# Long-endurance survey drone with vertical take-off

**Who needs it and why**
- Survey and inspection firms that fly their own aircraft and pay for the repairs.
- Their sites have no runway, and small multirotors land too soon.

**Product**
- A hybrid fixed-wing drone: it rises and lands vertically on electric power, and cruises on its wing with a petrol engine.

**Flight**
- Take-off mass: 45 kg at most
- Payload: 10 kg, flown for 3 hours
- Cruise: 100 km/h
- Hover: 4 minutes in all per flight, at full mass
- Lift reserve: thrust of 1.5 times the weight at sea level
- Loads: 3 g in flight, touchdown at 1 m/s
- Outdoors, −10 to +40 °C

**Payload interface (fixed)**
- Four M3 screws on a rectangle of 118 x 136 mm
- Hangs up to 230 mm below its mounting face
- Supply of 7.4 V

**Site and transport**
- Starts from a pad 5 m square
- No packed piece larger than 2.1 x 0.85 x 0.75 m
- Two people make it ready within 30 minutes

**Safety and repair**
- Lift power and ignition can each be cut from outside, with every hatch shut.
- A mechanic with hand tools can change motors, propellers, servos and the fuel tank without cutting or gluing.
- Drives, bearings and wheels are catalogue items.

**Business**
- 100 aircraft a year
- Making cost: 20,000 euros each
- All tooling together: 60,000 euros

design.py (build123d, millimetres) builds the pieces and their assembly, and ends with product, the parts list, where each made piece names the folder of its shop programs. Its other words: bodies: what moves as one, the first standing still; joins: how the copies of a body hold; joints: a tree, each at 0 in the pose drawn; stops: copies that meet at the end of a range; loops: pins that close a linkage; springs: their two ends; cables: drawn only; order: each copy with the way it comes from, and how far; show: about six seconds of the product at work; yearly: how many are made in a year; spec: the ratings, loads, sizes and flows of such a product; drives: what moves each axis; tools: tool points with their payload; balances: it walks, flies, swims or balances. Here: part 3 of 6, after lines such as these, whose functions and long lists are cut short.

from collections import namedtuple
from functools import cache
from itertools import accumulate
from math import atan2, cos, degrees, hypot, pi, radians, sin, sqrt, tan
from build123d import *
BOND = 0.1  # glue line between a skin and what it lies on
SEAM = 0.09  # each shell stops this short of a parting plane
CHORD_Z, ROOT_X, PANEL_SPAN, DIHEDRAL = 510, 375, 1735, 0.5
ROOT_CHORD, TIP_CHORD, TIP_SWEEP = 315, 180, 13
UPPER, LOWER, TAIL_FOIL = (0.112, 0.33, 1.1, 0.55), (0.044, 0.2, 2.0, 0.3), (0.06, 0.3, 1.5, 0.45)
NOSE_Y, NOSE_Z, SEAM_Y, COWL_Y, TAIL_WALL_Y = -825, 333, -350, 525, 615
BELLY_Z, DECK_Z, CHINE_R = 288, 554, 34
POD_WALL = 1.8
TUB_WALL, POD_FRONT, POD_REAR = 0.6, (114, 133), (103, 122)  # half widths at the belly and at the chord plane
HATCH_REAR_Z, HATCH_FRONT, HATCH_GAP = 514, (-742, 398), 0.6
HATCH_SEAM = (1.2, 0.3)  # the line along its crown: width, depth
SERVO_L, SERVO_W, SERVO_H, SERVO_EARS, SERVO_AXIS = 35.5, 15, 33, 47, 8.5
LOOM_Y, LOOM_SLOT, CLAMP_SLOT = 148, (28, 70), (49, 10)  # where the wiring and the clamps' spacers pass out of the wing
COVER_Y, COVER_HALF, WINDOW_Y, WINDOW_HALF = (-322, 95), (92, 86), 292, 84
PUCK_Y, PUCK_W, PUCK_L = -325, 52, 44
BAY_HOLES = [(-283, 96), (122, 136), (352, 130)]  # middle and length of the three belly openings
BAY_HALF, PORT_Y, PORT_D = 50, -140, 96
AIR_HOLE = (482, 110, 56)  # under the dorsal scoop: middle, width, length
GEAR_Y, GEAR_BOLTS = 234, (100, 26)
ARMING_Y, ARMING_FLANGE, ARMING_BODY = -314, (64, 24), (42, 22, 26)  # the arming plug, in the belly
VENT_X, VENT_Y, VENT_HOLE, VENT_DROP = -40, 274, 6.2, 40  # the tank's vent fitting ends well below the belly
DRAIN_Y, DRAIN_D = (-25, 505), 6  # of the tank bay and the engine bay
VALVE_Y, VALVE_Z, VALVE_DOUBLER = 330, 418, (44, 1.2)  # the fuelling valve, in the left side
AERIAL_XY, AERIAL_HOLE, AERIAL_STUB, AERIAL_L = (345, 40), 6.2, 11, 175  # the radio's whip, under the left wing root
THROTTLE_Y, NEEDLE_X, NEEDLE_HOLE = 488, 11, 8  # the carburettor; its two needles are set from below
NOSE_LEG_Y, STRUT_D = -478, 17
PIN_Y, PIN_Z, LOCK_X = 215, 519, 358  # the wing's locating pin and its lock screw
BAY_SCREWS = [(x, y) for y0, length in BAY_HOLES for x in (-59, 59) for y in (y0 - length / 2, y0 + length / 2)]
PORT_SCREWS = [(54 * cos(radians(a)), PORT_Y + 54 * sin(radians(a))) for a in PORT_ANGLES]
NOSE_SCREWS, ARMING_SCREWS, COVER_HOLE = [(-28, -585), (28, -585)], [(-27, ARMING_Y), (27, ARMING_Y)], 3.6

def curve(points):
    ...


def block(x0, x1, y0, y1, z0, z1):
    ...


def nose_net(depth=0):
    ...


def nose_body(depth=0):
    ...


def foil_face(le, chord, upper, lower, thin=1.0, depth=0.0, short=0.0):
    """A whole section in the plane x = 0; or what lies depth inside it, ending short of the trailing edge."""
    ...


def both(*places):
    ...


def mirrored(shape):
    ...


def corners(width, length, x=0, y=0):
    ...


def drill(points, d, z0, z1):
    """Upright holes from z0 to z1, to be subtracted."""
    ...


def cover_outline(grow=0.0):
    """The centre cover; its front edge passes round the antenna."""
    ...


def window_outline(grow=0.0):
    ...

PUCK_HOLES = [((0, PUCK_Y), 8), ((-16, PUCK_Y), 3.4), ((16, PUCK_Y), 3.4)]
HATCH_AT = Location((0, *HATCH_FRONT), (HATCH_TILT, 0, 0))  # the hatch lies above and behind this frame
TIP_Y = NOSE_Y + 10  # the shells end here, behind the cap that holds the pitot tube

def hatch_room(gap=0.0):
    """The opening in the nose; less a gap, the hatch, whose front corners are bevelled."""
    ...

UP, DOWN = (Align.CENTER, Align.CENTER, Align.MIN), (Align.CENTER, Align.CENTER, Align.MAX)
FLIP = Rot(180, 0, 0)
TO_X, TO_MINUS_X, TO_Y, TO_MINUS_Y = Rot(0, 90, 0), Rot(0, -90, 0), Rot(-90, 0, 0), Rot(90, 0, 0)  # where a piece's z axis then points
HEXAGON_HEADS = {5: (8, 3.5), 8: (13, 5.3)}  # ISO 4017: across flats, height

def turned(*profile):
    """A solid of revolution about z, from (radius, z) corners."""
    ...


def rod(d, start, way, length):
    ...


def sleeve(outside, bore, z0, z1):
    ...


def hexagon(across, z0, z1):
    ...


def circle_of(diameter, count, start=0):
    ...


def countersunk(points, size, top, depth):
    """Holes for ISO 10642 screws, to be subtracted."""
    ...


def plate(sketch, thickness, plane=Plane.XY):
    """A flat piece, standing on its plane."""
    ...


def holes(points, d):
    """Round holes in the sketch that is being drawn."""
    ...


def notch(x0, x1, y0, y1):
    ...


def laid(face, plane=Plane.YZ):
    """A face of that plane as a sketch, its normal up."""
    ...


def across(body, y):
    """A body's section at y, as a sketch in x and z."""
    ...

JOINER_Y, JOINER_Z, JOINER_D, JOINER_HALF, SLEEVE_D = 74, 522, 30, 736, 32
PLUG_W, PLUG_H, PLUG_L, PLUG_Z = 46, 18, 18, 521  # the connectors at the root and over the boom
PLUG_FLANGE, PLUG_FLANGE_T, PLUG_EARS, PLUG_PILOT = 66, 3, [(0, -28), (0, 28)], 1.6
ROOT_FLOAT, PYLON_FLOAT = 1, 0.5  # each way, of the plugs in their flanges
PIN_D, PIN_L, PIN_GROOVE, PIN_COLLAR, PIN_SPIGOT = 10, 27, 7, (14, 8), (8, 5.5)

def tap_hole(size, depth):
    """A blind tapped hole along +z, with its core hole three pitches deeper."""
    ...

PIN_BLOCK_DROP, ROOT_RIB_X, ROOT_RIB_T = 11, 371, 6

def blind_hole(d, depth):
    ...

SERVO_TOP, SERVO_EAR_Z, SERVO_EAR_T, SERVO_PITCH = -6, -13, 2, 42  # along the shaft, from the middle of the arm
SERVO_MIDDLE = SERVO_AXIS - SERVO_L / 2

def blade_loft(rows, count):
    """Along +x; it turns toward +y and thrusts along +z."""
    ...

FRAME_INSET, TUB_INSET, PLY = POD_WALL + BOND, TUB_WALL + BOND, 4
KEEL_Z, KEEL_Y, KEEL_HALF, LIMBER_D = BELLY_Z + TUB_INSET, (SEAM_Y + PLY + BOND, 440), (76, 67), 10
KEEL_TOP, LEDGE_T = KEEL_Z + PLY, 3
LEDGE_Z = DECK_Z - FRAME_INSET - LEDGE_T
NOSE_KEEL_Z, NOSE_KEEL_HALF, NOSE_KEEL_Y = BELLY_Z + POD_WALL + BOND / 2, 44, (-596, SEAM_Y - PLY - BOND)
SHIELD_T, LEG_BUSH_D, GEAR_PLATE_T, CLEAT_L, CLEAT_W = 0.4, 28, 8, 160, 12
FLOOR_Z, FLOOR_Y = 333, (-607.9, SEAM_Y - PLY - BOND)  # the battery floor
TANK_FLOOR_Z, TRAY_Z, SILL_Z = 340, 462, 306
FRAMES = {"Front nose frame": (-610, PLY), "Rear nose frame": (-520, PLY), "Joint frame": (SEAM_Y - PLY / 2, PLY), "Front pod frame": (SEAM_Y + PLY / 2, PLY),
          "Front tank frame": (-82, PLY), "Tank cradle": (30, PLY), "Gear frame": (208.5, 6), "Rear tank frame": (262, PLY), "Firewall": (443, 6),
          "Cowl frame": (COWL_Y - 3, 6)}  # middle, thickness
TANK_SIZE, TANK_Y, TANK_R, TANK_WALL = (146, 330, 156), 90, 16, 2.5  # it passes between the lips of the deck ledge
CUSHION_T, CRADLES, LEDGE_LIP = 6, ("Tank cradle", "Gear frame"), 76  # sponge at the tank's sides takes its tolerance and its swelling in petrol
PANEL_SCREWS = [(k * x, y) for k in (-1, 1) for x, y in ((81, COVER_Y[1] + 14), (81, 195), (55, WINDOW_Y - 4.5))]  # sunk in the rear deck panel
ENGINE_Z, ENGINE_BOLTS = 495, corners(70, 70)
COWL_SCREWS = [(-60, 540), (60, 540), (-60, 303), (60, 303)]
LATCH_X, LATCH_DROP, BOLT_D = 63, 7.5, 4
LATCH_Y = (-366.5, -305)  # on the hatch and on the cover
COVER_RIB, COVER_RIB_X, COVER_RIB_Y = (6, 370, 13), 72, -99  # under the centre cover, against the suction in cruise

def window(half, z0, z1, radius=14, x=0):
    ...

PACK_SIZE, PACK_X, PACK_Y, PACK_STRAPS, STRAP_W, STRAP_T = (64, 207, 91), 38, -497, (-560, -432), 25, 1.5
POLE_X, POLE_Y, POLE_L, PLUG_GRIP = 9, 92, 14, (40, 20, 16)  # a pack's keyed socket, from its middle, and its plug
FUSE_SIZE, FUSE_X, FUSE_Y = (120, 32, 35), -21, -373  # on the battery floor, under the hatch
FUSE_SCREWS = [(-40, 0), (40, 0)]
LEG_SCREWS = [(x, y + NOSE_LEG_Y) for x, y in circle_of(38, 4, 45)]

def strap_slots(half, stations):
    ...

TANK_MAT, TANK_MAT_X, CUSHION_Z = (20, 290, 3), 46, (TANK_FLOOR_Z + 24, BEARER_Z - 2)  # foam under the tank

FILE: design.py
@cache
def make_centre_rib():
    with BuildSketch() as rib:
        add(laid(foil_face(0, ROOT_CHORD, UPPER, LOWER, depth=FRAME_INSET + 0.04, short=28)))
        add(holes([(JOINER_Y, JOINER_Z - CHORD_Z)], SLEEVE_D + 0.3) + holes([(PIN_Y, PIN_Z - CHORD_Z)], PIN_COLLAR[0] + 0.6), mode=Mode.SUBTRACT)
        with Locations((LOOM_Y, PLUG_Z - CHORD_Z)):  # both connectors' flanges lie in it
            RectangleRounded(PLUG_FLANGE + 2 * ROOT_FLOAT, PLUG_H + 2 * ROOT_FLOAT, 4, mode=Mode.SUBTRACT)
    return plate(rib.sketch, ROOT_RIB_T, Plane.YZ.offset(-ROOT_RIB_T / 2))


def make_deck_ledge():
    """Under the deck: it carries the cover, the window and the antenna."""
    front, rear, lip = SEAM_Y + 5, WINDOW_Y + 14, COVER_Y[0] + 6
    with BuildSketch() as ledge:
        Polygon((0, front), (74, front), (78, lip - 8), (88, lip + 10), (101, -240), (101, rear), (0, rear), align=None)
        Polygon((0, PUCK_Y + 32), (38, PUCK_Y + 32), (38, lip), (LEDGE_LIP, lip), (LEDGE_LIP, WINDOW_Y - 10), (0, WINDOW_Y - 10), align=None, mode=Mode.SUBTRACT)
        add(notch(LATCH_X, LATCH_X + PAD_HALF + 0.6, LATCH_Y[1] - PAD_Y[1] - 0.6, LATCH_Y[1] - PAD_Y[0] + 1), mode=Mode.SUBTRACT)
        mirror(about=Plane.YZ)
        add([h for at, d in PUCK_HOLES for h in holes([at], d)] + holes(PANEL_SCREWS, 3), mode=Mode.SUBTRACT)
    return plate(ledge.sketch, LEDGE_T)


def make_gear_plate():
    with BuildSketch() as outline:
        RectangleRounded(GEAR_BOLTS[0] + 20, GEAR_BOLTS[1] + 18, 6)
        RectangleRounded(GEAR_BOLTS[0] - 24, GEAR_BOLTS[1] - 4, 8, mode=Mode.SUBTRACT)
        add(holes(corners(*GEAR_BOLTS), 6), mode=Mode.SUBTRACT)
    return plate(outline.sketch, GEAR_PLATE_T)


# ---------------------------------------------------------------- covers, hatch, cowl and scoop
PANEL_T, BELLY_COVER_T = 2, 1.5
PANEL_Z = LEDGE_Z + LEDGE_T
LATCH_BODY, LATCH_PLATE, LATCH_SCREWS, LATCH_SHIFT = (14, 10, 11), (32, 24, 1), [(-11.5, 0), (11.5, 0)], 6.5  # the bolt points along +y
LATCH_BOLT_L, LATCH_TRAVEL = 16, 6
PAD_HALF, PAD_Y, PAD_DEPTH = 15, (-18, 6), 9.5  # what the latch's screws go into


def latch_opening(x, y, way):
    """The latch goes in this far back, and slides forward into its place."""
    return notch(x - LATCH_BODY[0] / 2 - 0.3, x + LATCH_BODY[0] / 2 + 0.3, y + way * (LATCH_BOLT_L - LATCH_SHIFT + 0.5), y - way * (LATCH_BODY[1] / 2 + LATCH_SHIFT + 0.5))


@cache
def make_latch_case():
    with BuildPart() as case:
        with BuildSketch():
            with Locations((0, -1)):
                RectangleRounded(*LATCH_PLATE[:2], 3)
            add(holes(LATCH_SCREWS, 2.5), mode=Mode.SUBTRACT)
        extrude(amount=LATCH_PLATE[2])
        Box(*LATCH_BODY, align=DOWN)
        add([rod(BOLT_D + 0.2, (0, -4.5, -LATCH_DROP), (0, 1, 0), 20), block(-1.1, 1.1, 2.1 - LATCH_TRAVEL, 4.1, -LATCH_DROP, 2)], mode=Mode.SUBTRACT)
    return case.part


@cache
def make_latch_bolt():
    with BuildPart() as bolt:
        add([rod(BOLT_D, (0, 2, -LATCH_DROP), (0, 1, 0), LATCH_BOLT_L - 2), rod(2, (0, 3.1, -LATCH_DROP), (0, 0, 1), LATCH_DROP + 1.2)])
        add(block(-5, 5, 0, 6, 1.1, 3))
    return bolt.part


def latch_pad(top):
    with BuildSketch() as outline:
        add(window(PAD_HALF, *PAD_Y, 2))
        add([notch(-LATCH_BODY[0] / 2 - 0.6, LATCH_BODY[0] / 2 + 0.6, -LATCH_BODY[1] / 2 - LATCH_SHIFT - 1, PAD_Y[1]), *holes(LATCH_SCREWS, 1.8)], mode=Mode.SUBTRACT)
    return plate(outline.sketch, PAD_DEPTH + top, Plane.XY.offset(-PAD_DEPTH))


@cache
def make_cover_latch_pad():
    return latch_pad(-PANEL_T)


def make_centre_cover():
    with BuildSketch() as cover:
        add(cover_outline())
        for x in (-LATCH_X, LATCH_X):
            add([latch_opening(x, LATCH_Y[1], -1), *holes([(x + u, LATCH_Y[1] + v) for u, v in LATCH_SCREWS], 2.5)], mode=Mode.SUBTRACT)
    return plate(cover.sketch, PANEL_T)


def make_cover_tongue():
    with BuildSketch() as tongue:
        RectangleRounded(100, 36, 6)
    return plate(tongue.sketch, PANEL_T)


@cache
def make_cover_rib():
    thickness, length, depth = COVER_RIB
    with BuildSketch() as rib:
        Rectangle(length, depth, align=(Align.CENTER, Align.MAX))
        chamfer(rib.vertices().group_by(Axis.Y)[0], depth / 2)
    return plate(rib.sketch, thickness, Plane.YZ.offset(-thickness / 2))


def make_rear_deck_panel():
    with BuildSketch() as pane:
        add(window_outline())
        add(notch(-100, 100, 0, COVER_Y[1] + 0.5), mode=Mode.SUBTRACT)
    with BuildPart() as panel:
        add(plate(pane.sketch, PANEL_T))
        add(countersunk(PANEL_SCREWS, 2.5, PANEL_T, PANEL_T), mode=Mode.SUBTRACT)
    return panel.part


def make_front_belly_cover():
    (y, length), half = BAY_HOLES[0], BAY_HALF + 16
    with BuildSketch() as cover:
        add(window(half, -520, y + length / 2 + 12, 10))
        with Locations((0, -480)):
            Ellipse(half, 160)
        add(holes(BAY_SCREWS[:4] + NOSE_SCREWS, COVER_HOLE) + holes([(0, NOSE_LEG_Y)], STRUT_D + 2), mode=Mode.SUBTRACT)
        with Locations((0, ARMING_Y)):
            RectangleRounded(*(size + 1 for size in ARMING_FLANGE), 4.5, mode=Mode.SUBTRACT)
    return plate(cover.sketch, BELLY_COVER_T)


@cache
def make_belly_cover(k):
    length = BAY_HOLES[k][1]
    with BuildSketch() as cover:
        RectangleRounded(2 * BAY_HALF + 32, length + 14, 7)
        add(holes(corners(2 * BAY_SCREWS[-1][0], length), COVER_HOLE), mode=Mode.SUBTRACT)
    return plate(cover.sketch, BELLY_COVER_T)


def make_port_cover():
    with BuildSketch() as cover:
        Circle(PORT_D / 2 + 13)
        add(holes([(x, y - PORT_Y) for x, y in PORT_SCREWS], COVER_HOLE), mode=Mode.SUBTRACT)
    return plate(cover.sketch, BELLY_COVER_T)


def on_nose(x, y):
    """On the nose's upper side: z square to it, y pointing aft."""
    point, normal = max(nose_body().find_intersection_points(Axis((x, y, 0), (0, 0, 1))), key=lambda hit: hit[0].Z)
    return Location(Plane(point, x_dir=Vector(0, 1, 0).cross(normal), z_dir=normal))

TONGUE_AT, TONGUE_SCREWS = on_nose(0, -727), both(on_nose(7.5, -737), on_nose(7.5, -717))
HATCH_LATCHES = both(on_nose(LATCH_X, LATCH_Y[0]))
HATCH_HOLES = [(p, 2.5) for p in TONGUE_SCREWS + [q * Pos(x, y, 0) for q in HATCH_LATCHES for x, y in LATCH_SCREWS]]


def hatch_openings():
    with BuildSketch() as openings, Locations([(p.position.X, LATCH_Y[0] - 1) for p in HATCH_LATCHES]):
        RectangleRounded(LATCH_BODY[0] + 2.6, LATCH_PLATE[1] - 1, 2.2)
    return openings.sketch


def hatch_seam():
    width, depth = HATCH_SEAM
    crown = [Vector(-width / 2, row[0].Y, row[0].Z - depth) for row in nose_net()]
    above = [p + Vector(0, 0, 10) for p in crown]
    return Solid.extrude(Face(Wire([curve(crown), Edge.make_line(crown[-1], above[-1]), curve(above), Edge.make_line(above[0], crown[0])])), (width, 0, 0))


def make_hatch():
    """It lies on its rim."""
    with BuildPart() as shell:
        add(nose_body())
        add(block(-200, 200, NOSE_Y, SEAM_Y - HATCH_GAP, 0, 600), mode=Mode.INTERSECT)
        add(hatch_room(HATCH_GAP), mode=Mode.INTERSECT)
        add(nose_body(POD_WALL), mode=Mode.SUBTRACT)
        extrude(Pos(0, 0, DECK_Z - 15) * hatch_openings(), 20, dir=(0, 0, 1), mode=Mode.SUBTRACT)
        add([p * rod(d, (0, 0, 1), (0, 0, -1), 5) for p, d in HATCH_HOLES], mode=Mode.SUBTRACT)
        add(hatch_seam(), mode=Mode.SUBTRACT)
    with BuildPart() as hatch:
        add(HATCH_AT.inverse() * shell.part)
    return hatch.part


def make_hatch_tongue():
    """Hooks under the nose shells."""
    with BuildPart() as tongue:
        add(block(-12, 12, -34, 18, -10.5, 0))
        add(TONGUE_AT.inverse() * nose_body(FRAME_INSET + 0.05), mode=Mode.INTERSECT)
        add(block(-2.5, 2.5, -34, 18, -3.8, 0), mode=Mode.SUBTRACT)  # it clears the seam's bead inside the hatch
        add([TONGUE_AT.inverse() * p * rod(1.8, (0, 0, 0), (0, 0, -1), 12) for p in TONGUE_SCREWS], mode=Mode.SUBTRACT)
    return tongue.part


@cache
def make_left_latch_pad():
    with BuildPart() as pad:
        add(latch_pad(0))
        add(HATCH_LATCHES[0].inverse() * nose_body(FRAME_INSET + 0.05), mode=Mode.INTERSECT)
    return pad.part


def make_right_latch_pad():
    return mirrored(make_left_latch_pad())


PITOT_L, PITOT_BODY, PITOT_FLANGE, PITOT_SCREWS = 40, 9, (20, 2), circle_of(15, 3, 90)
PITOT_NIPPLE, STATIC_Z, STATIC_D = 2.6, 20, 0.8  # the two nipples' distance from the axis; the ring of static holes


def make_nose_tip():
    with BuildPart() as tip:
        add(nose_body())
        add(block(-60, 60, NOSE_Y - 1, TIP_Y - SEAM, 0, 600), mode=Mode.INTERSECT)
        add(rod(PITOT_BODY + 0.3, (0, NOSE_Y - 1, NOSE_Z), (0, 1, 0), 20), mode=Mode.SUBTRACT)
        add([rod(1.8, (x, NOSE_Y - 1, NOSE_Z + z), (0, 1, 0), 20) for x, z in PITOT_SCREWS], mode=Mode.SUBTRACT)
    return tip.part


def make_pitot_tube():
    """z points forward, from the tip of the nose. The middle bore leads to one nipple, and the jacket behind the static holes to the other."""
    r, (flange, t) = PITOT_BODY / 2, PITOT_FLANGE
    with BuildPart() as probe:
        add(turned((0, -16), (r, -16), (r, 0), (flange / 2, 0), (flange / 2, t), (4.5, t), (3.5, 6), (2.5, 6), (2.5, PITOT_L - 3), (1, PITOT_L - 1.2), (0, PITOT_L - 1.2)))
        add(drill([(k * PITOT_NIPPLE, 0) for k in (-1, 1)], 3, -24, -16))
        add([*drill([(0, 0)], 2, -13, PITOT_L), rod(1.6, (0, 0, -12), (1, 0, 0), PITOT_NIPPLE), *drill([(PITOT_NIPPLE, 0)], 1.8, -24, -11)], mode=Mode.SUBTRACT)
        add([sleeve(4, 3, -7, STATIC_Z + 2), *drill([(-PITOT_NIPPLE, 0)], 1.8, -24, -4)], mode=Mode.SUBTRACT)
        add([rod(STATIC_D, (1.7 * x, 1.7 * y, STATIC_Z), (x, y, 0), 2) for x, y in circle_of(2, 4)] + drill(PITOT_SCREWS, 2.5, 0, t), mode=Mode.SUBTRACT)
    return probe.part


def make_pitot_cap():
    return turned((2.35, -17), (3.7, -17), (3.7, -2), (2.4, 0), (0, 0), (0, -1), (2.35, -1))


COWL_WALL, CHEEK_X, CHEEK_Z = 1.8, 157, (449, 541)
LINER_T, LINER_X, LINER_Y, BAFFLE_Z = 0.5, 72, (532, 604), 440
# Two baffles close the cowl round the engine, and their shrouds wrap the fins from behind
CYLINDER_Y, CYLINDER_STAGGER, BARREL_R, FIN_R, FINS_X, HEAD_X, PLUG_CAP_X = 572, 6, 20, 28.5, (48, 120), 124, 140
CRANKCASE_R, SILENCER_X, SILENCER_D, SILENCER_Z, GENERATOR_D, GENERATOR_LUG = 36, 62, 40, (-140, -34), 70, (-24, -36)
BAFFLE_Y, BAFFLE_T, BAFFLE_BEND, ENGINE_PLAY, SHROUD_WRAP = 560, 0.6, 1, 3, 62
BAFFLE_SCREWS = {side: [(x, z) for x in (-44, 44)] for side, z in ((1, 544), (-1, 299))}
SHROUD_X = {1: (FINS_X[0] - ENGINE_PLAY, FINS_X[1] + 2), -1: (SILENCER_X + SILENCER_D / 2 + ENGINE_PLAY, FINS_X[1] + 2)}  # the silencer screens the rest


def cowl_ring(y, shrink, radius, depth):
    low, high = (w - shrink - depth for w in POD_REAR)
    with BuildSketch(Plane.XZ.offset(-y)) as ring:
        Polygon((-low, BELLY_Z + shrink + depth), (low, BELLY_Z + shrink + depth), (high + 4, DECK_Z - shrink / 2 - depth), (-high - 4, DECK_Z - shrink / 2 - depth), align=None)
        fillet(ring.vertices().group_by(Axis.Y)[0], CHINE_R - depth)
        fillet(ring.vertices().group_by(Axis.Y)[-1], radius - depth)
    return ring.sketch.face()


@cache
def cowl_body(depth):
    def cheek(y, x, shrink):
        with BuildSketch(Plane.XZ.offset(-y)) as ring, Locations((0, sum(CHEEK_Z) / 2)):
            RectangleRounded(2 * (x - depth), CHEEK_Z[1] - CHEEK_Z[0] - 2 * (shrink + depth), 30 - shrink - depth)
        return ring.sketch.face().outer_wire()
    front, rear = COWL_Y + BOND - depth, TAIL_WALL_Y - depth
    shell = Solid.make_loft([cowl_ring(*row, depth).outer_wire() for row in ((front, 0, 48), ((front + rear) / 2, 2, 48), (rear, 9, 46))])
    return shell + Solid.make_loft([cheek(front + 1 - depth, CHEEK_X, 0), cheek((front + rear) / 2, CHEEK_X - 1, 0.5), cheek(rear - 4, CHEEK_X - 10, 6)])


def make_cowl():
    with BuildPart() as cowl:
        add(cowl_body(0))
        add(cowl_body(COWL_WALL), mode=Mode.SUBTRACT)
        for x, z in COWL_SCREWS:
            add(block(x - 7, x + 7, COWL_Y + BOND, COWL_Y + BOND + 4, z - 7 * (1 if z > 400 else -1), DECK_Z - 1 if z > 400 else BELLY_Z + 1))
            add(block(x - 7, x + 7, BAFFLE_Y - 2, BAFFLE_Y + 3, z - 7 * (1 if z > 400 else -1), DECK_Z - 2 if z > 400 else BELLY_Z + 2.2))  # it fills the baffle's notch
            add([rod(COVER_HOLE, (x, COWL_Y, z), (0, 1, 0), 6), rod(8, (x, COWL_Y + 6, z), (0, 1, 0), 100)], mode=Mode.SUBTRACT)
        for side, screws in BAFFLE_SCREWS.items():
            for x, z in screws:
                add(block(x - 4, x + 4, BAFFLE_Y + BAFFLE_T, BAFFLE_Y + 8, z - 4 * side, DECK_Z - 2 if side > 0 else BELLY_Z + 2.6))
                add(rod(1.8, (x, BAFFLE_Y, z), (0, 1, 0), 9), mode=Mode.SUBTRACT)
        with BuildSketch(Plane.XZ.offset(-TAIL_WALL_Y - 1)):  # the generator, the silencers and the cooling air pass out
            add(holes([(0, ENGINE_Z)], GENERATOR_D + 8) + [window(42, 462, 528, 14, k * 86) for k in (-1, 1)] + [window(86, 335, 430, 20)])
        extrude(amount=8, mode=Mode.SUBTRACT)
        add(drill([(0, COWL_Y + 15)], DRAIN_D, BELLY_Z - 1, BELLY_Z + 8), mode=Mode.SUBTRACT)
    return cowl.part


@cache
def make_left_cowl_liner():
    """Round the cylinder and beside the silencer."""
    with BuildPart() as liner:
        add(block(LINER_X, CHEEK_X, *LINER_Y, BELLY_Z + 50, DECK_Z))
        add(cowl_body(COWL_WALL + BOND), mode=Mode.INTERSECT)
        add(cowl_body(COWL_WALL + BOND + LINER_T), mode=Mode.SUBTRACT)
    return liner.part


def make_right_cowl_liner():
    return mirrored(make_left_cowl_liner())


def make_engine_baffle():
    """It screens the cowl frame from the silencers, and lets the scoop's air into the room ahead of the cylinder baffles."""
    with BuildSketch() as baffle:
        add(laid(cowl_ring(COWL_Y, 0, 48, COWL_WALL + 0.6), Plane.XZ))
        add([window(96, BAFFLE_Z, 530, 20), notch(-68, 68, 500, DECK_Z), *(window(7, 345, 425, 6, k * 62) for k in (-1, 1))], mode=Mode.SUBTRACT)
        add([notch(x - 8, x + 8, BELLY_Z, z + 8) for x, z in COWL_SCREWS[2:]] + [notch(-6, 6, BELLY_Z, BELLY_Z + 8)], mode=Mode.SUBTRACT)
    return plate(baffle.sketch, SHIELD_T, Plane.XZ)


def shroud_span(side, hand):
    return sorted(hand * x for x in SHROUD_X[side])


@cache
def baffle_outline(side):
    """The flat of the upper (1) or lower (-1) cylinder baffle, up to where its shrouds are bent."""
    y, play, bend = BAFFLE_Y + BAFFLE_T, ENGINE_PLAY, FIN_R + ENGINE_PLAY + BAFFLE_T + BAFFLE_BEND
    around = lambda x0, x1, r: notch(x0, x1, ENGINE_Z - r, ENGINE_Z + r)
    with BuildSketch() as baffle:
        add(across(cowl_body(COWL_WALL + BOND), y))
        add([notch(k * (LINER_X - 1), k * CHEEK_X, BELLY_Z + 49, DECK_Z) for k in (-1, 1)], mode=Mode.SUBTRACT)
        add(across(cowl_body(COWL_WALL + LINER_T + 2 * BOND), y))
        add(notch(-CHEEK_X, CHEEK_X, ENGINE_Z + side * BOND, ENGINE_Z + side * 300), mode=Mode.INTERSECT)
        add([*holes([(0, ENGINE_Z)], 2 * (CRANKCASE_R + play)), around(-HEAD_X - play, HEAD_X + play, BARREL_R + play), around(-PLUG_CAP_X - play, PLUG_CAP_X + play, 8 + play)], mode=Mode.SUBTRACT)
        for k in (-1, 1):
            x0, x1 = shroud_span(side, k)
            add([around(k * (FINS_X[0] - play), k * (FINS_X[1] + play), bend), around(x0 - 1, x0, bend + 1), around(x1, x1 + 1, bend + 1)], mode=Mode.SUBTRACT)
            add(window(SILENCER_D / 2 + play, ENGINE_Z + SILENCER_Z[0] - play, ENGINE_Z, play, k * SILENCER_X), mode=Mode.SUBTRACT)
        add(window(5 + play, ENGINE_Z + GENERATOR_LUG[1] - 5 - play, ENGINE_Z, play, GENERATOR_LUG[0]), mode=Mode.SUBTRACT)
        add([notch(x - 7.3, x + 7.3, z - 7.3 * side, z + 30 * side) for x, z in COWL_SCREWS if (z > ENGINE_Z) == (side > 0)], mode=Mode.SUBTRACT)
        add(holes(BAFFLE_SCREWS[side], 2.5) + holes([(0, BELLY_Z + 3)], DRAIN_D + 2), mode=Mode.SUBTRACT)
    return baffle.sketch


@cache
def make_cylinder_baffle(side):
    r = FIN_R + ENGINE_PLAY
    with BuildPart() as baffle:
        add(plate(baffle_outline(side), BAFFLE_T, Plane.XZ.offset(-BAFFLE_Y - BAFFLE_T)))
        for hand in (-1, 1):
            (x0, x1), y = shroud_span(side, hand), CYLINDER_Y + hand * CYLINDER_STAGGER
            fold, end = (BAFFLE_Y + BAFFLE_T + BAFFLE_BEND, r + BAFFLE_T + BAFFLE_BEND), radians(SHROUD_WRAP)
            with BuildSketch(Plane((x0, 0, ENGINE_Z), x_dir=(0, 1, 0), z_dir=(side, 0, 0))):
                with BuildLine():
                    for grow in (0, BAFFLE_T):
                        CenterArc(fold, BAFFLE_BEND + BAFFLE_T - grow, 180, 90)
                        Line((fold[0], r + grow), (y, r + grow))
                        CenterArc((y, 0), r + grow, 90, -SHROUD_WRAP)
                    Line((BAFFLE_Y, fold[1]), (BAFFLE_Y + BAFFLE_T, fold[1]))
                    Line(*((y + radius * sin(end), radius * cos(end)) for radius in (r, r + BAFFLE_T)))
                make_face()
            extrude(amount=x1 - x0, dir=(1, 0, 0))
    return baffle.part


SCOOP = [(310, 82, 65, 644, 18), (380, 78, 60, 638, 20), (450, 71, 54, 620, 22), (520, 61, 46, 588, 20)]  # y, half width at the foot and the top, height, corner
SCOOP_WALL, SCOOP_Z = 2, DECK_Z + 0.3


def scoop_body(depth):
    wires = []
    for y, foot, top, z, radius in SCOOP:
        y += {SCOOP[0][0]: -depth, SCOOP[-1][0]: -depth}.get(y, 0)
        with BuildSketch(Plane.XZ.offset(-y)) as ring:
            Polygon((depth - foot, SCOOP_Z + 0.2 - depth), (foot - depth, SCOOP_Z + 0.2 - depth), (top - depth, z - depth), (depth - top, z - depth), align=None)
            fillet(ring.vertices().group_by(Axis.Y)[-1], radius - depth)
        wires.append(ring.sketch.face().outer_wire())
    return Solid.make_loft(wires)


def make_air_scoop():
    (front, wide, *_), (rear, narrow, *_) = SCOOP[0], SCOOP[-1]
    with BuildPart() as scoop:
        add(scoop_body(0))
        add(scoop_body(SCOOP_WALL), mode=Mode.SUBTRACT)
        with BuildSketch(Plane.XY.offset(SCOOP_Z)):  # the floor, which is bonded to the deck
            rows = [(foot - 1, y + (y == front) * 0.5 - (y == rear)) for y, foot, *_ in SCOOP]
            Polygon(*rows, *((-x, y) for x, y in rows[::-1]), align=None)
            with Locations((0, AIR_HOLE[0])):
                RectangleRounded(*AIR_HOLE[1:], 12, mode=Mode.SUBTRACT)
        extrude(amount=1.2)
    return scoop.part


def make_gnss_antenna():
    with BuildPart() as puck:
        with BuildSketch():
            RectangleRounded(PUCK_W, PUCK_L, 9)
        extrude(amount=16, taper=8)
        fillet(puck.edges().group_by(Axis.Z)[-1], 4)
        add(drill([(x, 0) for (x, _), _ in PUCK_HOLES[1:]], 3, 0, 7), mode=Mode.SUBTRACT)
    return puck.part


# ---------------------------------------------------------------- tank, packs and straps
TANK_Z, FILLER_Y, FILLER_D, OUTLET_Y, BREATHER_Y, BREATHER_D = TANK_FLOOR_Z + PLY + TANK_MAT[2], -128, 25, 35, 138, 10
TANK_HOLES = [((0, FILLER_Y), FILLER_D), ((0, OUTLET_Y), FILLER_D), ((VENT_X, BREATHER_Y), BREATHER_D), ((-VENT_X, BREATHER_Y), BREATHER_D)]
ELBOW_H, ELBOW_L, OUTLET_REACH, VENT_TOP = 14, 16, 18, 23
PROBE_L, PROBE_HEAD, VALVE_L, VALVE_NIPPLE = 145, 10, 32, 5


def tank_body(depth=0.0):
    width, length, height = TANK_SIZE
    with BuildPart() as body:
        with Locations((0, 0, depth)):
            Box(width - 2 * depth, length - 2 * depth, height - 2 * depth, align=UP)
        fillet(body.edges(), TANK_R - depth)
    return body.part


def make_fuel_tank():
    with BuildPart() as tank:
        add(tank_body())
        add(tank_body(TANK_WALL), mode=Mode.SUBTRACT)
        add([h for at, d in TANK_HOLES for h in drill([at], d, TANK_SIZE[2] - 5, TANK_SIZE[2] + 1)], mode=Mode.SUBTRACT)
    return tank.part


def make_filler_neck():
    """A rubber bung, drawn unsqueezed. Its plug comes out only to clean the tank, which is filled and emptied through the valve in the pod's side."""
    return turned((9, -9), (12.2, -9), (13.3, -TANK_WALL - 1.2), (12.9, -TANK_WALL - 0.6), (12.9, 0), (18, 0), (18, 4), (9, 4))


def make_filler_cap():
    return turned((0, -8), (8.4, -8), (9.45, -6), (9.45, 4), (17, 4), (17, 13), (15.5, 14.5), (0, 14.5))


def make_tank_elbow(hole, reach):
    """An elbow with two nipples in a rubber bung, drawn unsqueezed; z points out of the tank, and the outer nipple along y."""
    r = hole / 2
    with BuildPart() as elbow:
        add(turned((0, -reach), (2.5, -reach), (2.5, -6), (r - 0.2, -6), (r + 0.8, -TANK_WALL - 1.2), (r + 0.35, -TANK_WALL - 0.6), (r + 0.35, 0), (r + 3, 0), (r + 3, 3),
                   (4, 3), (4, ELBOW_H + 4), (0, ELBOW_H + 4)))
        add(rod(5, (0, 0, ELBOW_H), (0, 1, 0), ELBOW_L))
        add([*drill([(0, 0)], 3.2, -reach, ELBOW_H + 2), rod(3, (0, 0, ELBOW_H), (0, 1, 0), ELBOW_L)], mode=Mode.SUBTRACT)
    return elbow.part


def make_vent_fitting():
    """Through the belly and the keel: the hose ends on its nipple inside, and a stiff pipe stands out below."""
    with BuildPart() as fitting:
        add([hexagon(10, -2.5, 0), *drill([(0, 0)], 6, 0, 11), *drill([(0, 0)], 5, -VENT_DROP, VENT_TOP)])
        add(drill([(0, 0)], 3, -VENT_DROP, VENT_TOP), mode=Mode.SUBTRACT)
    return fitting.part


def make_level_probe():
    """In a grommet like the vent's."""
    return turned((0, -PROBE_L), (3, -PROBE_L), (3, -6), (4.8, -6), (5.8, -TANK_WALL - 1.2), (5.35, -TANK_WALL - 0.6), (5.35, 0), (10, 0), (10, PROBE_HEAD), (0, PROBE_HEAD))


VALVE_GRIP = TUB_INSET + VALVE_DOUBLER[1]


def make_fuelling_valve():
    """z points out. It joins tank and carburettor; the fuelling nozzle, pushed in, opens it to the tank and shuts the carburettor off."""
    with BuildPart() as valve:
        add(turned((0, 8 - VALVE_L), (9, 8 - VALVE_L), (9, -VALVE_GRIP), (5, -VALVE_GRIP), (5, 7), (3, 7), (3, 0), (0, 0)))
        add(drill([(k * VALVE_NIPPLE, 0) for k in (-1, 1)], 5, -VALVE_L, 8 - VALVE_L))
    return valve.part


def make_fuel_pickup():
    return turned((1.5, 0), (4.5, 0), (6, 1.5), (6, 12), (2.5, 13), (2.5, 20), (1.5, 20))


@cache
def make_strap(half, low, high, radius):
    """A loop about y, with its two upper corners round."""
    with BuildSketch() as loop:
        for grow, mode in ((STRAP_T, Mode.ADD), (0, Mode.SUBTRACT)):
            with BuildSketch(mode=Mode.PRIVATE) as side:
                add(notch(-half - grow, half + grow, low - grow, high + grow))
                fillet(side.vertices().group_by(Axis.Y)[-1], radius + grow)
            add(side.sketch, mode=mode)
    return plate(loop.sketch, STRAP_W, Plane.XZ.offset(-STRAP_W / 2))


@cache
def make_case(width, length, height, radius=3):
    """A pack or a box of electronics, standing on z = 0."""
    with BuildPart() as case:
        Box(width, length, height, align=UP)
        fillet(case.edges().filter_by(Axis.Y), radius)
    return case.part


def keyed(z0, z1):
    """The shroud round a plug's two poles; it is bevelled at the minus end, and goes in one way only."""
    with BuildSketch() as outline:
        Rectangle(4 * POLE_X, 16)
        chamfer(outline.vertices().group_by(Axis.X)[-1], 5)
    return plate(outline.sketch, z1 - z0, Plane.XY.offset(z0))


@cache
def make_lift_battery():
    with BuildPart() as pack:
        add(make_case(*PACK_SIZE))
        add(Pos(0, POLE_Y, PACK_SIZE[2]) * keyed(-POLE_L - 1, 0), mode=Mode.SUBTRACT)
    return pack.part


@cache
def make_power_plug():
    with BuildPart() as plug:
        add([keyed(-POLE_L, 0), make_case(*PLUG_GRIP, 2)])
        chamfer(plug.edges().group_by(Axis.Z)[0], 0.8)
    return plug.part


def make_fuse():
    """An ANL fuse on the M8 studs of its holder, under the holder's snap-on cover; drawn as one"""
    with BuildPart() as fuse:
        add(make_case(*FUSE_SIZE, 4))
        add(drill(FUSE_SCREWS, 4, 0, 8), mode=Mode.SUBTRACT)
    return fuse.part


# ---------------------------------------------------------------- landing gear
BOW_T, BOW_R, BOW_FLAT, BOW_WIDE, BOW_NARROW = 8, 210, 76, 68, 36
MAIN_WHEEL, NOSE_WHEEL, TRACK = (124, 42), (78, 32), 656
AXLE_Z, BOW_END, BOW_CORNER = MAIN_WHEEL[0] / 2, 46, 10
BOW_X, BOW_Z = BOW_FLAT + BOW_R + BOW_T, BELLY_Z - BOW_T - BOW_R
MAIN_SLEEVE, MAIN_COLLAR, FORK_W, FORK_T, TRAIL = 36, (18, 16), 40, 3, 8  # the collar's diameter and length
CASTOR_ANGLE = -27  # the nose leg swivels freely
CROWN_Z, CROWN_T, CROWN_L, GUIDE_X, GUIDE_L = 83, 10, 22, 14.5, 30
YOKE_T, YOKE_W, YOKE_L = 11, 44, 27
YOKE_Z = CROWN_Z + CROWN_T + GUIDE_L - YOKE_T
STROKE, STRUT_TOP, PISTON_D, PISTON_L = GUIDE_L - YOKE_T, 321, 12, 60
SPRING_WIRE, SPRING_D, SPRING_COILS, SPRING_L, SPRING_FREE = 2.3, 11.6, 24, 90, 98
STRUT_BORE, STRUT_BORE_L = PISTON_D + 0.1, CROWN_Z + PISTON_L + SPRING_L - YOKE_Z
YOKE_BORE, GUIDE_HOLE, CROWN_BORE, STRUT_THREAD, FORK_THREAD = STRUT_D + 0.1, 6.3, PISTON_D - 0.03, 11, 6.5
FORK_SCREWS, BUSH_FLANGE, SWIVEL_L = (-7, 7), (48, 8), 10


def bow_width(z):
    """It narrows evenly from the belly to the axle."""
    return BOW_WIDE + (BOW_NARROW - BOW_WIDE) * (BELLY_Z - z) / (BELLY_Z - AXLE_Z)


def make_gear_bow():
    with BuildPart() as bow:
        with BuildSketch(Plane.XZ) as arch:
            for r, mode in ((BOW_R + BOW_T, Mode.ADD), (BOW_R, Mode.SUBTRACT)):
                add([*holes([(-BOW_FLAT, BOW_Z), (BOW_FLAT, BOW_Z)], 2 * r), notch(-BOW_FLAT, BOW_FLAT, BOW_Z, BOW_Z + r), notch(-BOW_FLAT - r, BOW_FLAT + r, -200, BOW_Z)], mode=mode)
        extrude(amount=BOW_WIDE, both=True)
        with BuildSketch(Plane.YZ) as side:
            Polygon(*((k * bow_width(z) / 2, z) for k, z in ((-1, BOW_END), (1, BOW_END), (1, BELLY_Z + 1), (-1, BELLY_Z + 1))), align=None)
            fillet(side.vertices().group_by(Axis.Y)[0], BOW_CORNER)
        extrude(amount=BOW_X + 1, both=True, mode=Mode.INTERSECT)
        add([*drill(corners(*GEAR_BOLTS), 6.6, BELLY_Z - BOW_T, BELLY_Z), rod(6.2, (-BOW_X, 0, AXLE_Z), (1, 0, 0), 2 * BOW_X)], mode=Mode.SUBTRACT)
    return bow.part


@cache
def make_tyre(d, width):
    with BuildPart() as tyre:
        with BuildSketch(Plane.XZ), Locations((0.39 * d, 0)):
            RectangleRounded(0.22 * d, width, 0.105 * d)
        revolve(axis=Axis.Z)
    return tyre.part


@cache
def make_wheel_hub(d, width, bore, start, end):
    rim, half = 0.28 * d, width / 2 - 0.105 * d + 4
    with BuildPart() as hub:
        add(turned((bore / 2, start), (bore / 2 + 3, start), (bore / 2 + 3, -3), (rim - 3, -3), (rim - 3, -half), (rim, -half), (rim, half), (rim - 3, half),
                   (rim - 3, 3), (bore / 2 + 3, 3), (bore / 2 + 3, end), (bore / 2, end)))
        add(drill(circle_of(rim + bore / 2, 6, 30), 0.5 * (rim - bore / 2 - 3), -4, 4), mode=Mode.SUBTRACT)
    return hub.part


@cache
def make_axle_collar():
    """It fills the axle between the bow and the sleeve, so that the wheel's hub is short and centred."""
    outside, length = MAIN_COLLAR
    return sleeve(outside, 6.2, 0, length)


def make_nose_strut():
    length = STRUT_TOP - YOKE_Z
    with BuildPart() as strut:
        Cylinder(STRUT_D / 2, length, align=UP)
        add([blind_hole(STRUT_BORE, STRUT_BORE_L), Pos(0, 0, length) * FLIP * tap_hole(5, STRUT_THREAD)], mode=Mode.SUBTRACT)
    return strut.part


def yoke_outline():
    with BuildSketch() as outline:
        RectangleRounded(YOKE_W, YOKE_L, 8)
    return outline.sketch


def make_nose_yoke():
    with BuildPart() as yoke:
        add(plate(yoke_outline(), YOKE_T))
        add(drill([(0, 0)], YOKE_BORE, 0, YOKE_T) + drill([(-GUIDE_X, 0), (GUIDE_X, 0)], GUIDE_HOLE, 0, YOKE_T), mode=Mode.SUBTRACT)
        add(rod(4, (0, -YOKE_L / 2, YOKE_T / 2), (0, 1, 0), YOKE_L), mode=Mode.SUBTRACT)
    return yoke.part


def make_fork_crown():
    with BuildPart() as crown:
        Box(FORK_W, CROWN_L, CROWN_T, align=UP)
        add(drill([(0, 0)], CROWN_BORE, 0, CROWN_T) + drill([(-GUIDE_X, 0), (GUIDE_X, 0)], 5, 0, CROWN_T), mode=Mode.SUBTRACT)
        add([Pos(k * FORK_W / 2, y, CROWN_T / 2) * way * tap_hole(3, FORK_THREAD) for k, way in ((-1, TO_X), (1, TO_MINUS_X)) for y in FORK_SCREWS], mode=Mode.SUBTRACT)
    return crown.part


@cache
def make_fork_cheek():
    axle = (TRAIL, NOSE_WHEEL[0] / 2)
    with BuildSketch() as cheek:
        Polygon((-CROWN_L / 2, CROWN_Z + CROWN_T), (-CROWN_L / 2, CROWN_Z), (TRAIL - 7, axle[1]), (TRAIL + 7, axle[1]), (CROWN_L / 2, CROWN_Z), (CROWN_L / 2, CROWN_Z + CROWN_T), align=None)
        add(holes([axle], 14))
        add(holes([axle], 5.2) + holes([(y, CROWN_Z + CROWN_T / 2) for y in FORK_SCREWS], 3.4), mode=Mode.SUBTRACT)
    return plate(cheek.sketch, FORK_T, Plane.YZ.offset(-FORK_T / 2))


def make_piston():
    return turned((0, 0), (PISTON_D / 2 - 0.5, 0), (PISTON_D / 2, 1), (PISTON_D / 2, PISTON_L - 1), (PISTON_D / 2 - 0.5, PISTON_L), (0, PISTON_L))


def make_nose_spring():
    return sleeve(SPRING_D, SPRING_D - 2 * SPRING_WIRE, 0, SPRING_L)


BUSH_L, BUSH_BORE, BUSH_DEPTH = FLOOR_Z - NOSE_KEEL_Z - 0.1, STRUT_D + 0.15, FLOOR_Z - STRUT_TOP
BUSH_HOLE, BUSH_RECESS, BUSH_SEAT = 6.3, 11, BUSH_DEPTH - SWIVEL_L + 0.2


def make_leg_bush():
    """z = 0 under the battery floor."""
    (flange, t), r, bore = BUSH_FLANGE, LEG_BUSH_D / 2, BUSH_BORE / 2
    with BuildPart() as bush:
        add(turned((BUSH_RECESS / 2, 0), (flange / 2, 0), (flange / 2, -t), (r, -t), (r, 0.5 - BUSH_L), (r - 0.5, -BUSH_L), (bore + 0.5, -BUSH_L), (bore, 0.5 - BUSH_L),
                   (bore, -BUSH_DEPTH), (BUSH_HOLE / 2, -BUSH_DEPTH), (BUSH_HOLE / 2, -BUSH_SEAT), (BUSH_RECESS / 2, -BUSH_SEAT)))
        add(drill([(x, y - NOSE_LEG_Y) for x, y in LEG_SCREWS], 4, -t, 0), mode=Mode.SUBTRACT)
    return bush.part


# ---------------------------------------------------------------- cruise engine, about the crankshaft; y as in the aircraft
BUFFER_Y, BUFFER_D, BUFFER_H, ENGINE_SPACER = sum(FRAMES["Firewall"]) - 3 + SHIELD_T, 20, 20, 40
BACKPLATE_Y, BACKPLATE_T, CARB_MOUTH, THROTTLE_X = BUFFER_Y + BUFFER_H + ENGINE_SPACER, 5, THROTTLE_Y - 17, 34
GENERATOR_Y = (603, 626)  # on the engine's nose, ahead of the propeller's hub
PUSHER_Y, PUSHER_HUB, PUSHER_ANGLE, PUSHER_BOLTS, CRUSH_PLATE = 640, (56, 24), 9, circle_of(29, 4, 45), (46, 4)
PUSHER = [(18, 40, 22, 0, 20), (55, 42, 17, 21, 20), (110, 52, 10, 22.5, 23), (180, 54, 7, 14.3, 23), (260, 42, 4.5, 10.3, 18), (330, 19, 2, 8.1, 6)]
HUB_FACE, PILOT_L = PUSHER_Y - PUSHER_HUB[1] / 2, 31
SPINNER_D, SPINNER_L, SPINNER_WALL, SPINNER_SEAT = 70, 66, 1.2, 57  # from the back of the propeller's hub
THROTTLE_EARS = [SERVO_MIDDLE + k * SERVO_PITCH / 2 for k in (-1, 1)]


@cache
def make_engine_case():
    ear = THROTTLE_X - SERVO_EAR_Z - SERVO_EAR_T
    with BuildPart() as engine:
        with BuildSketch(Plane.XZ.offset(-BACKPLATE_Y)):
            RectangleRounded(90, 90, 6)
            add(holes(ENGINE_BOLTS, 6.4), mode=Mode.SUBTRACT)
        extrude(amount=-BACKPLATE_T)
        add(TO_Y * turned((0, BACKPLATE_Y + 1), (26, BACKPLATE_Y + 1), (26, CYLINDER_Y - 40), (CRANKCASE_R, CYLINDER_Y - 32), (CRANKCASE_R, CYLINDER_Y + 28), (24, CYLINDER_Y + 38),
                          (22, HUB_FACE - 14.5), (0, HUB_FACE - 14.5)))
        for k in (-1, 1):
            x, y, (low, high) = SILENCER_X * k, CYLINDER_Y + CYLINDER_STAGGER * k, SILENCER_Z
            fins = [p for at in range(*FINS_X, 7) for p in ((BARREL_R, at), (FIN_R, at), (FIN_R, at + 2), (BARREL_R, at + 2))]
            add(Pos(0, y, 0) * Rot(0, 90 * k, 0) * turned((0, 20), (BARREL_R, 20), *fins, (BARREL_R, HEAD_X), (8, HEAD_X), (8, PLUG_CAP_X), (0, PLUG_CAP_X)))  # cylinder and plug cap
            add([rod(18, (x, y, high - 6), (0, 0, 1), 30), rod(SILENCER_D, (x, y, low), (0, 0, 1), high - low), rod(16, (x, y, low + 15), (0, 1, 0), 620 - y)])  # silencer
            add(rod(13, (x, y, low + 15), (0, 1, 0), 70), mode=Mode.SUBTRACT)
        add([block(-17, 17, THROTTLE_Y - 12, BACKPLATE_Y, -17, 17), rod(26, (0, CARB_MOUTH, 0), (0, 1, 0), 6), rod(5, (0, THROTTLE_Y, -27), (0, 0, 1), 11)])  # carburettor
        add(drill([(k * NEEDLE_X, THROTTLE_Y) for k in (-1, 1)], 5, -24, -16))
        add(block(ear - 3, ear, THROTTLE_Y - 10.5, BACKPLATE_Y, THROTTLE_EARS[0] - 4.5, THROTTLE_EARS[1] + 4.5))  # the servo's bracket
        add(block(ear - 4, ear + 1, THROTTLE_Y - SERVO_W / 2 - 0.2, THROTTLE_Y + SERVO_W / 2 + 0.2, SERVO_AXIS - SERVO_L - 0.2, SERVO_AXIS + 0.2), mode=Mode.SUBTRACT)
        add([rod(2.5, (ear - 3, THROTTLE_Y, z), (1, 0, 0), 3) for z in THROTTLE_EARS], mode=Mode.SUBTRACT)
        add([rod(18, (0, CARB_MOUTH, 0), (0, 1, 0), 35), rod(5.1, (-18, THROTTLE_Y, 0), (1, 0, 0), 36)], mode=Mode.SUBTRACT)
        add([rod(20.1, (0, CYLINDER_Y - 38, 0), (0, 1, 0), 100), rod(61, (0, CYLINDER_Y - 22, 0), (0, 1, 0), 44)], mode=Mode.SUBTRACT)
    return engine.part


def make_crankshaft():
    """About z, with its webs, its pins and the propeller's hub."""
    with BuildPart() as crank:
        for d, start, end, x in ((20, -37.9, -21.9, 0), (60, -21.9, -12, 0), (14, -12, -2, -15), (52, -2, 2, 0), (14, 2, 12, 15), (60, 12, 21.9, 0)):
            add(drill([(x, 0)], d, CYLINDER_Y + start, CYLINDER_Y + end))
        add(turned((0, CYLINDER_Y + 20), (10, CYLINDER_Y + 20), (10, HUB_FACE - 14), (CRUSH_PLATE[0] / 2, HUB_FACE - 14), (CRUSH_PLATE[0] / 2, HUB_FACE),
                   (5, HUB_FACE), (5, HUB_FACE + PILOT_L - 1), (4, HUB_FACE + PILOT_L), (0, HUB_FACE + PILOT_L)))
        add(drill(PUSHER_BOLTS, 5, HUB_FACE - 14, HUB_FACE) + drill([(0, 0)], 5, HUB_FACE + PILOT_L - 13, HUB_FACE + PILOT_L), mode=Mode.SUBTRACT)
    return crank.part


def make_generator_stator():
    """Its lead leaves by the lug."""
    (front, rear), (x, z) = GENERATOR_Y, GENERATOR_LUG
    with BuildPart() as stator:
        add([TO_Y * sleeve(GENERATOR_D - 10, CRUSH_PLATE[0] + 1, front, rear - 4), block(x - 5, x + 5, front, front + 3.5, z - 5, z + 16)])
        add(make_engine_case(), mode=Mode.SUBTRACT)
    return stator.part


def make_generator_rotor():
    """About z, on the propeller's hub."""
    (front, rear), r, hub = GENERATOR_Y, GENERATOR_D / 2, CRUSH_PLATE[0] / 2
    return turned((hub, rear - 3), (r - 4.5, rear - 3), (r - 4.5, front + 4.5), (r, front + 4.5), (r, rear - 1), (r - 1, rear), (hub, rear))


def make_throttle_valve():
    """About x; it stands 10 degrees from shut."""
    with BuildPart() as valve:
        add([rod(5, (-17, 0, 0), (1, 0, 0), 39), block(22, 28, -1, 1, -4.8, 4.8), Rot(10, 0, 0) * rod(17.7, (0, -0.4, 0), (0, 1, 0), 0.8)])
    return valve.part


def make_throttle_coupler():
    """The throttle servo's output, slotted for the valve's shaft."""
    with BuildPart() as coupler:
        add(turned((0, SERVO_TOP - 5.9), (2.95, SERVO_TOP - 5.9), (2.95, -4), (5, -4), (5, 11), (0, 11)))
        add(block(-1.01, 1.01, -5, 5, 5.5, 11), mode=Mode.SUBTRACT)
    return coupler.part


def make_pusher():
    """About z, which points aft."""
    d, t = PUSHER_HUB
    with BuildPart() as propeller:
        with Locations(FLIP, Rot(0, 0, 180) * FLIP):
            add(blade_loft(PUSHER, 14))
        Cylinder(d / 2, t)
        add(drill([(0, 0)], 10.1, -t, t) + drill(PUSHER_BOLTS, 5.3, -t, t), mode=Mode.SUBTRACT)
    return propeller.part


def make_crush_plate():
    with BuildSketch() as outline:
        Circle(CRUSH_PLATE[0] / 2)
        add(holes([(0, 0)], 10.2) + holes(PUSHER_BOLTS, 5.5), mode=Mode.SUBTRACT)
    return plate(outline.sketch, CRUSH_PLATE[1])


def make_spinner():
    """Its core stands on the crush plate; the starter's cup goes on its cone."""
    r, seat = SPINNER_D / 2, CRUSH_PLATE[1]
    with BuildPart() as spinner:
        with BuildSketch(Plane.XZ):
            with BuildLine():
                RadiusArc((r, 1), (6, SPINNER_L), -110)
                Polyline((6, SPINNER_L), (4.5, SPINNER_L), (4.5, SPINNER_SEAT), (2.65, SPINNER_SEAT), (2.65, seat + 4), (5.05, seat + 4), (5.05, seat), (7, seat), (7, SPINNER_L - 4))
                RadiusArc((7, SPINNER_L - 4), (r - SPINNER_WALL, 1), 110)
                Line((r - SPINNER_WALL, 1), (r, 1))
            make_face()
        revolve(axis=Axis.Z)
    return spinner.part


@cache
def make_buffer_plate(studded):
    """The steel ends of a rubber mount 20 x 20: M6 stud 18 long below, tapped hole above."""
    r = BUFFER_D / 2 - 0.3
    if studded:
        return turned((0, -18), (2.3, -18), (3, -17.3), (3, 0), (r, 0), (r, 2), (0, 2))
    return turned((0, BUFFER_H - 7), (4.68, BUFFER_H - 7), (4.68, BUFFER_H - 2), (r, BUFFER_H - 2), (r, BUFFER_H), (3, BUFFER_H), (3, BUFFER_H - 6), (0, BUFFER_H - 6))


@cache
def make_buffer_rubber():
    return turned((0, 2), (BUFFER_D / 2, 2), (BUFFER_D / 2, BUFFER_H - 2), (4.7, BUFFER_H - 2), (4.7, BUFFER_H - 7.02), (0, BUFFER_H - 7.02))


# ---------------------------------------------------------------- avionics tray
SHELF_T = 3
SHELF_Z = TRAY_Z + SHELF_T
# The lift bus lies in a shut box: two bars, each with a stud for its main lead and one for each controller.
# From each stud of the plus bar a fuse leads forward to the stud of that controller's feeder
BUS_SIZE, BUS_WALL, BAR_Z, BAR_PITCH, BAR_W, BAR_T = (156, 98, 46), 2, 7, 30, 20, 3
BUS_Y, MAIN_STUD, FEED_STUDS, BAR_ENDS = SEAM_Y - 3 + BUS_SIZE[1] / 2, -46, (-24, -8, 8, 24), (-58, 32)
BRANCH_PITCH, BRANCH_BLADE, BRANCH_BODY = 30, (12, 41, 0.8), (12, 16, 8)  # MIDI, ISO 8820-5
LUG_REACH, LUG_H, MAIN_LUG_REACH, MAIN_LUG_Z = 11, 12, 28, 6
MAIN_D, FEED_D, FEED_Z = 9, 4.5, (41, 36)  # the leads; the feeders leave in pairs, plus over minus
LID_SCREWS, LID_HOOK = corners(BUS_SIZE[0] - 10, 32, 0, BUS_SIZE[1] / 2 - 21), 50  # the screws lie under the deck's opening; the lid's front slides under a hook
METER_SIZE, METER_X, METER_Z = (22, 44, 30), -108, 414  # the lift rail's power module, behind the front pod frame
CHARGER_AT, CHARGER_SIZE = (-43, -196), (34, 42, 24)  # the generator's regulator

TRAY_WAYS, SWITCH_DEPTH, RADIO_AT = {"switch": (-42, -165), "payload": (42, -165), "meter": (-34, -221)}, 20, (42, -200)
PAYLOAD_SOCKET, PAYLOAD_SOCKET_Y = (24, 20, 26), 46  # under the tank floor, at the front of the payload bay
PILOT_AT, PILOT_SIZE, PAD_T, RADIO_SIZE = (0, -205), (44, 94, 24), 4, (34, 60, 14)
CELL_SIZE, CELL_X, CELL_Y, IGNITION_SIZE, IGNITION_Z = (35, 106, 36), 82, -190, (56, 26, 40), 475
BOARD_AT, BOARD_SIZE, BOARD_T, BOARD_POST, BOARD_CORNER = (0, -120), (124, 64), 1.6, 6, 3
BOARD_HOLES = corners(BOARD_SIZE[0] - 8, BOARD_SIZE[1] - 8)
BOARD_PLUGS = {"left battery": (56, -7), "right battery": (-56, -7), "autopilot": (-6, -26), "sensors": (24, -26), "payload": (42, -26), "switch": (-42, -26),
               "left wing": (41, 24), "right wing": (-41, 24), "throttle": (5, 26), "fuel": (20, 26), "ignition": (-20, 26)}
BOARD_POSTS = [(x + BOARD_AT[0], y + BOARD_AT[1]) for x, y in BOARD_HOLES]


def make_avionics_tray():
    front, rear = SEAM_Y - 4, FRAMES["Front tank frame"][0] + 2
    with BuildSketch() as tray:
        add([window(100, front, rear - 5, 2), window(88, rear - 20, rear, 2)])
        add(holes(BOARD_POSTS, 3.4) + holes(TRAY_WAYS.values(), 8), mode=Mode.SUBTRACT)
        add([*strap_slots(CELL_X - CELL_SIZE[0] / 2 - 2.5, [CELL_Y]), window(60, BUS_Y - 32, BUS_Y + 32, 8)], mode=Mode.SUBTRACT)
    return plate(tray.sketch, SHELF_T)


BARS = [Pos(0, 0, BAR_Z), Pos(0, BAR_PITCH, BAR_Z) * Rot(0, 0, 180)]  # plus and minus, in the box
FUSED_STUDS = [Pos(x, -BRANCH_PITCH, BAR_Z + BAR_T) for x in FEED_STUDS]


def make_bus_box():
    width, length, height = BUS_SIZE
    with BuildPart() as box:
        with BuildSketch():
            RectangleRounded(width, length, 5)
        extrude(amount=height)
        with BuildSketch(Plane.XY.offset(BUS_WALL)):
            RectangleRounded(width - 2 * BUS_WALL, length - 2 * BUS_WALL, 3)
        extrude(amount=height, mode=Mode.SUBTRACT)
        add([*drill(LID_SCREWS, 8, 0, height), block(-width / 2 + 1, width / 2 - 1, BAR_W / 2 + 1.5, BAR_W / 2 + 3.5, 0, 25)])  # and a wall between the bars
        add([block(-LID_HOOK, LID_HOOK, -length / 2, BUS_WALL - length / 2, height, height + 2 * BUS_WALL),
             block(-LID_HOOK, LID_HOOK, -length / 2, 5 - length / 2, height + BUS_WALL + 0.3, height + 2 * BUS_WALL)])
        for stud in FUSED_STUDS:  # each is potted in a post of its own
            add(stud * block(-6.5, 6.5, -6.5, 6.5, -BAR_Z - BAR_T, -BOND))
            add(stud * hexagon(HEXAGON_HEADS[5][0] + 0.3, -HEXAGON_HEADS[5][1] - BOND, 0), mode=Mode.SUBTRACT)
        for bar in BARS:
            add(bar * block(*BAR_ENDS, -BAR_W / 2, BAR_W / 2, -BAR_Z, -BOND))
            for x, size in ((MAIN_STUD, 8), *((x, 5) for x in FEED_STUDS)):  # the studs' heads can't turn
                across, head = HEXAGON_HEADS[size]
                add(bar * Pos(x, 0, 0) * hexagon(across + 0.5, -head - 0.3, 0), mode=Mode.SUBTRACT)
            add(bar * rod(MAIN_D + 1, (MAIN_STUD, 0, BAR_T + MAIN_LUG_Z), (-1, 0, 0), width / 2), mode=Mode.SUBTRACT)
        with BuildSketch(Plane.XZ.offset(-length / 2)), Locations([(x, sum(FEED_Z) / 2) for x in FEED_STUDS]):
            SlotOverall(2 * FEED_D + 2, FEED_D + 1.5, rotation=90)
        extrude(amount=BUS_WALL, mode=Mode.SUBTRACT)
        add(drill(LID_SCREWS, 1.8, height - 10, height), mode=Mode.SUBTRACT)
    return box.part


def make_bus_lid():
    with BuildSketch() as lid:
        RectangleRounded(*BUS_SIZE[:2], 5)
        add([*holes(LID_SCREWS, 2.5), notch(-LID_HOOK - 0.5, LID_HOOK + 0.5, -BUS_SIZE[1], BUS_WALL + 0.3 - BUS_SIZE[1] / 2)], mode=Mode.SUBTRACT)
    return plate(lid.sketch, BUS_WALL)


@cache
def make_branch_fuse():
    with BuildPart() as fuse:
        Box(*BRANCH_BLADE, align=UP)
        Box(*BRANCH_BODY, align=UP)
        add(drill([(0, k * BRANCH_PITCH / 2) for k in (-1, 1)], 5.3, 0, BRANCH_BLADE[2]), mode=Mode.SUBTRACT)
    return fuse.part


@cache
def make_bus_bar():
    with BuildSketch() as bar:
        with Locations((sum(BAR_ENDS) / 2, 0)):
            RectangleRounded(BAR_ENDS[1] - BAR_ENDS[0], BAR_W, 3)
        add(holes([(x, 0) for x in FEED_STUDS], 5.5) + holes([(MAIN_STUD, 0)], 8.5), mode=Mode.SUBTRACT)
    return plate(bar.sketch, BAR_T)


@cache
def make_cable_lug():
    """Right-angled; its barrel stands at -y."""
    with BuildPart() as lug:
        add([*drill([(0, 0)], 11, 0, 1), block(-3, 3, -LUG_REACH, 0, 0, 1), *drill([(0, -LUG_REACH)], 8, 0, LUG_H)])
        add(drill([(0, 0)], 5.3, 0, 1), mode=Mode.SUBTRACT)
    return lug.part


@cache
def make_main_lug():
    """Straight; its barrel points along -x."""
    with BuildPart() as lug:
        add([*drill([(0, 0)], 16, 0, 2), block(-14, 0, -5, 5, 0, 2), rod(2 * MAIN_LUG_Z - 0.5, (-12, 0, MAIN_LUG_Z), (-1, 0, 0), MAIN_LUG_REACH - 12)])
        add(drill([(0, 0)], 8.4, 0, 2), mode=Mode.SUBTRACT)
    return lug.part


def make_arming_socket():
    """z points out of the belly; its flange lies under the keel, flush with the cover."""
    with BuildPart() as socket:
        with BuildSketch():
            RectangleRounded(*ARMING_FLANGE, 4)
            add(holes([(x, 0) for x, _ in ARMING_SCREWS], COVER_HOLE), mode=Mode.SUBTRACT)
        extrude(amount=BELLY_Z - BELLY_COVER_T - KEEL_Z)
        Box(*ARMING_BODY, align=DOWN)
        add(keyed(-POLE_L - 1, 0), mode=Mode.SUBTRACT)
    return socket.part


def make_payload_socket():
    """It hangs from z = 0, its mouth aft."""
    width, length, height = PAYLOAD_SOCKET
    with BuildPart() as socket:
        Box(width, length, height, align=DOWN)
        add(rod(12, (0, length / 2, 10 - height), (0, -1, 0), 10), mode=Mode.SUBTRACT)
    return socket.part


def make_push_switch():
    """z points out of the belly."""
    with BuildPart() as switch:
        add(turned((0, -14), (5, -14), (5, 0), (7, 0), (7, 0.8), (6.3, 1.5), (4, 1.5), (4, 1.2), (0, 1.2)))
        add(block(-3, 3, -0.4, 0.4, -SWITCH_DEPTH, -14))
    return switch.part


def make_power_board():
    with BuildSketch() as board:
        RectangleRounded(*BOARD_SIZE, BOARD_CORNER)
        add(holes(BOARD_HOLES, 3.2), mode=Mode.SUBTRACT)
    return plate(board.sketch, BOARD_T)


def make_aerial_socket():
    """A coaxial bulkhead socket; z points out of the skin, from its flange."""
    return turned((0, -AERIAL_STUB), (3, -AERIAL_STUB), (3, 0), (6, 0), (6, 1.5), (3, 1.5), (3, 8.5), (0, 8.5))


def make_whip_aerial():
    return turned((3, 0), (4.5, 0), (4.5, 12), (3.5, 16), (3, 90), (1.5, AERIAL_L - 1), (0, AERIAL_L), (0, 8), (3, 8))
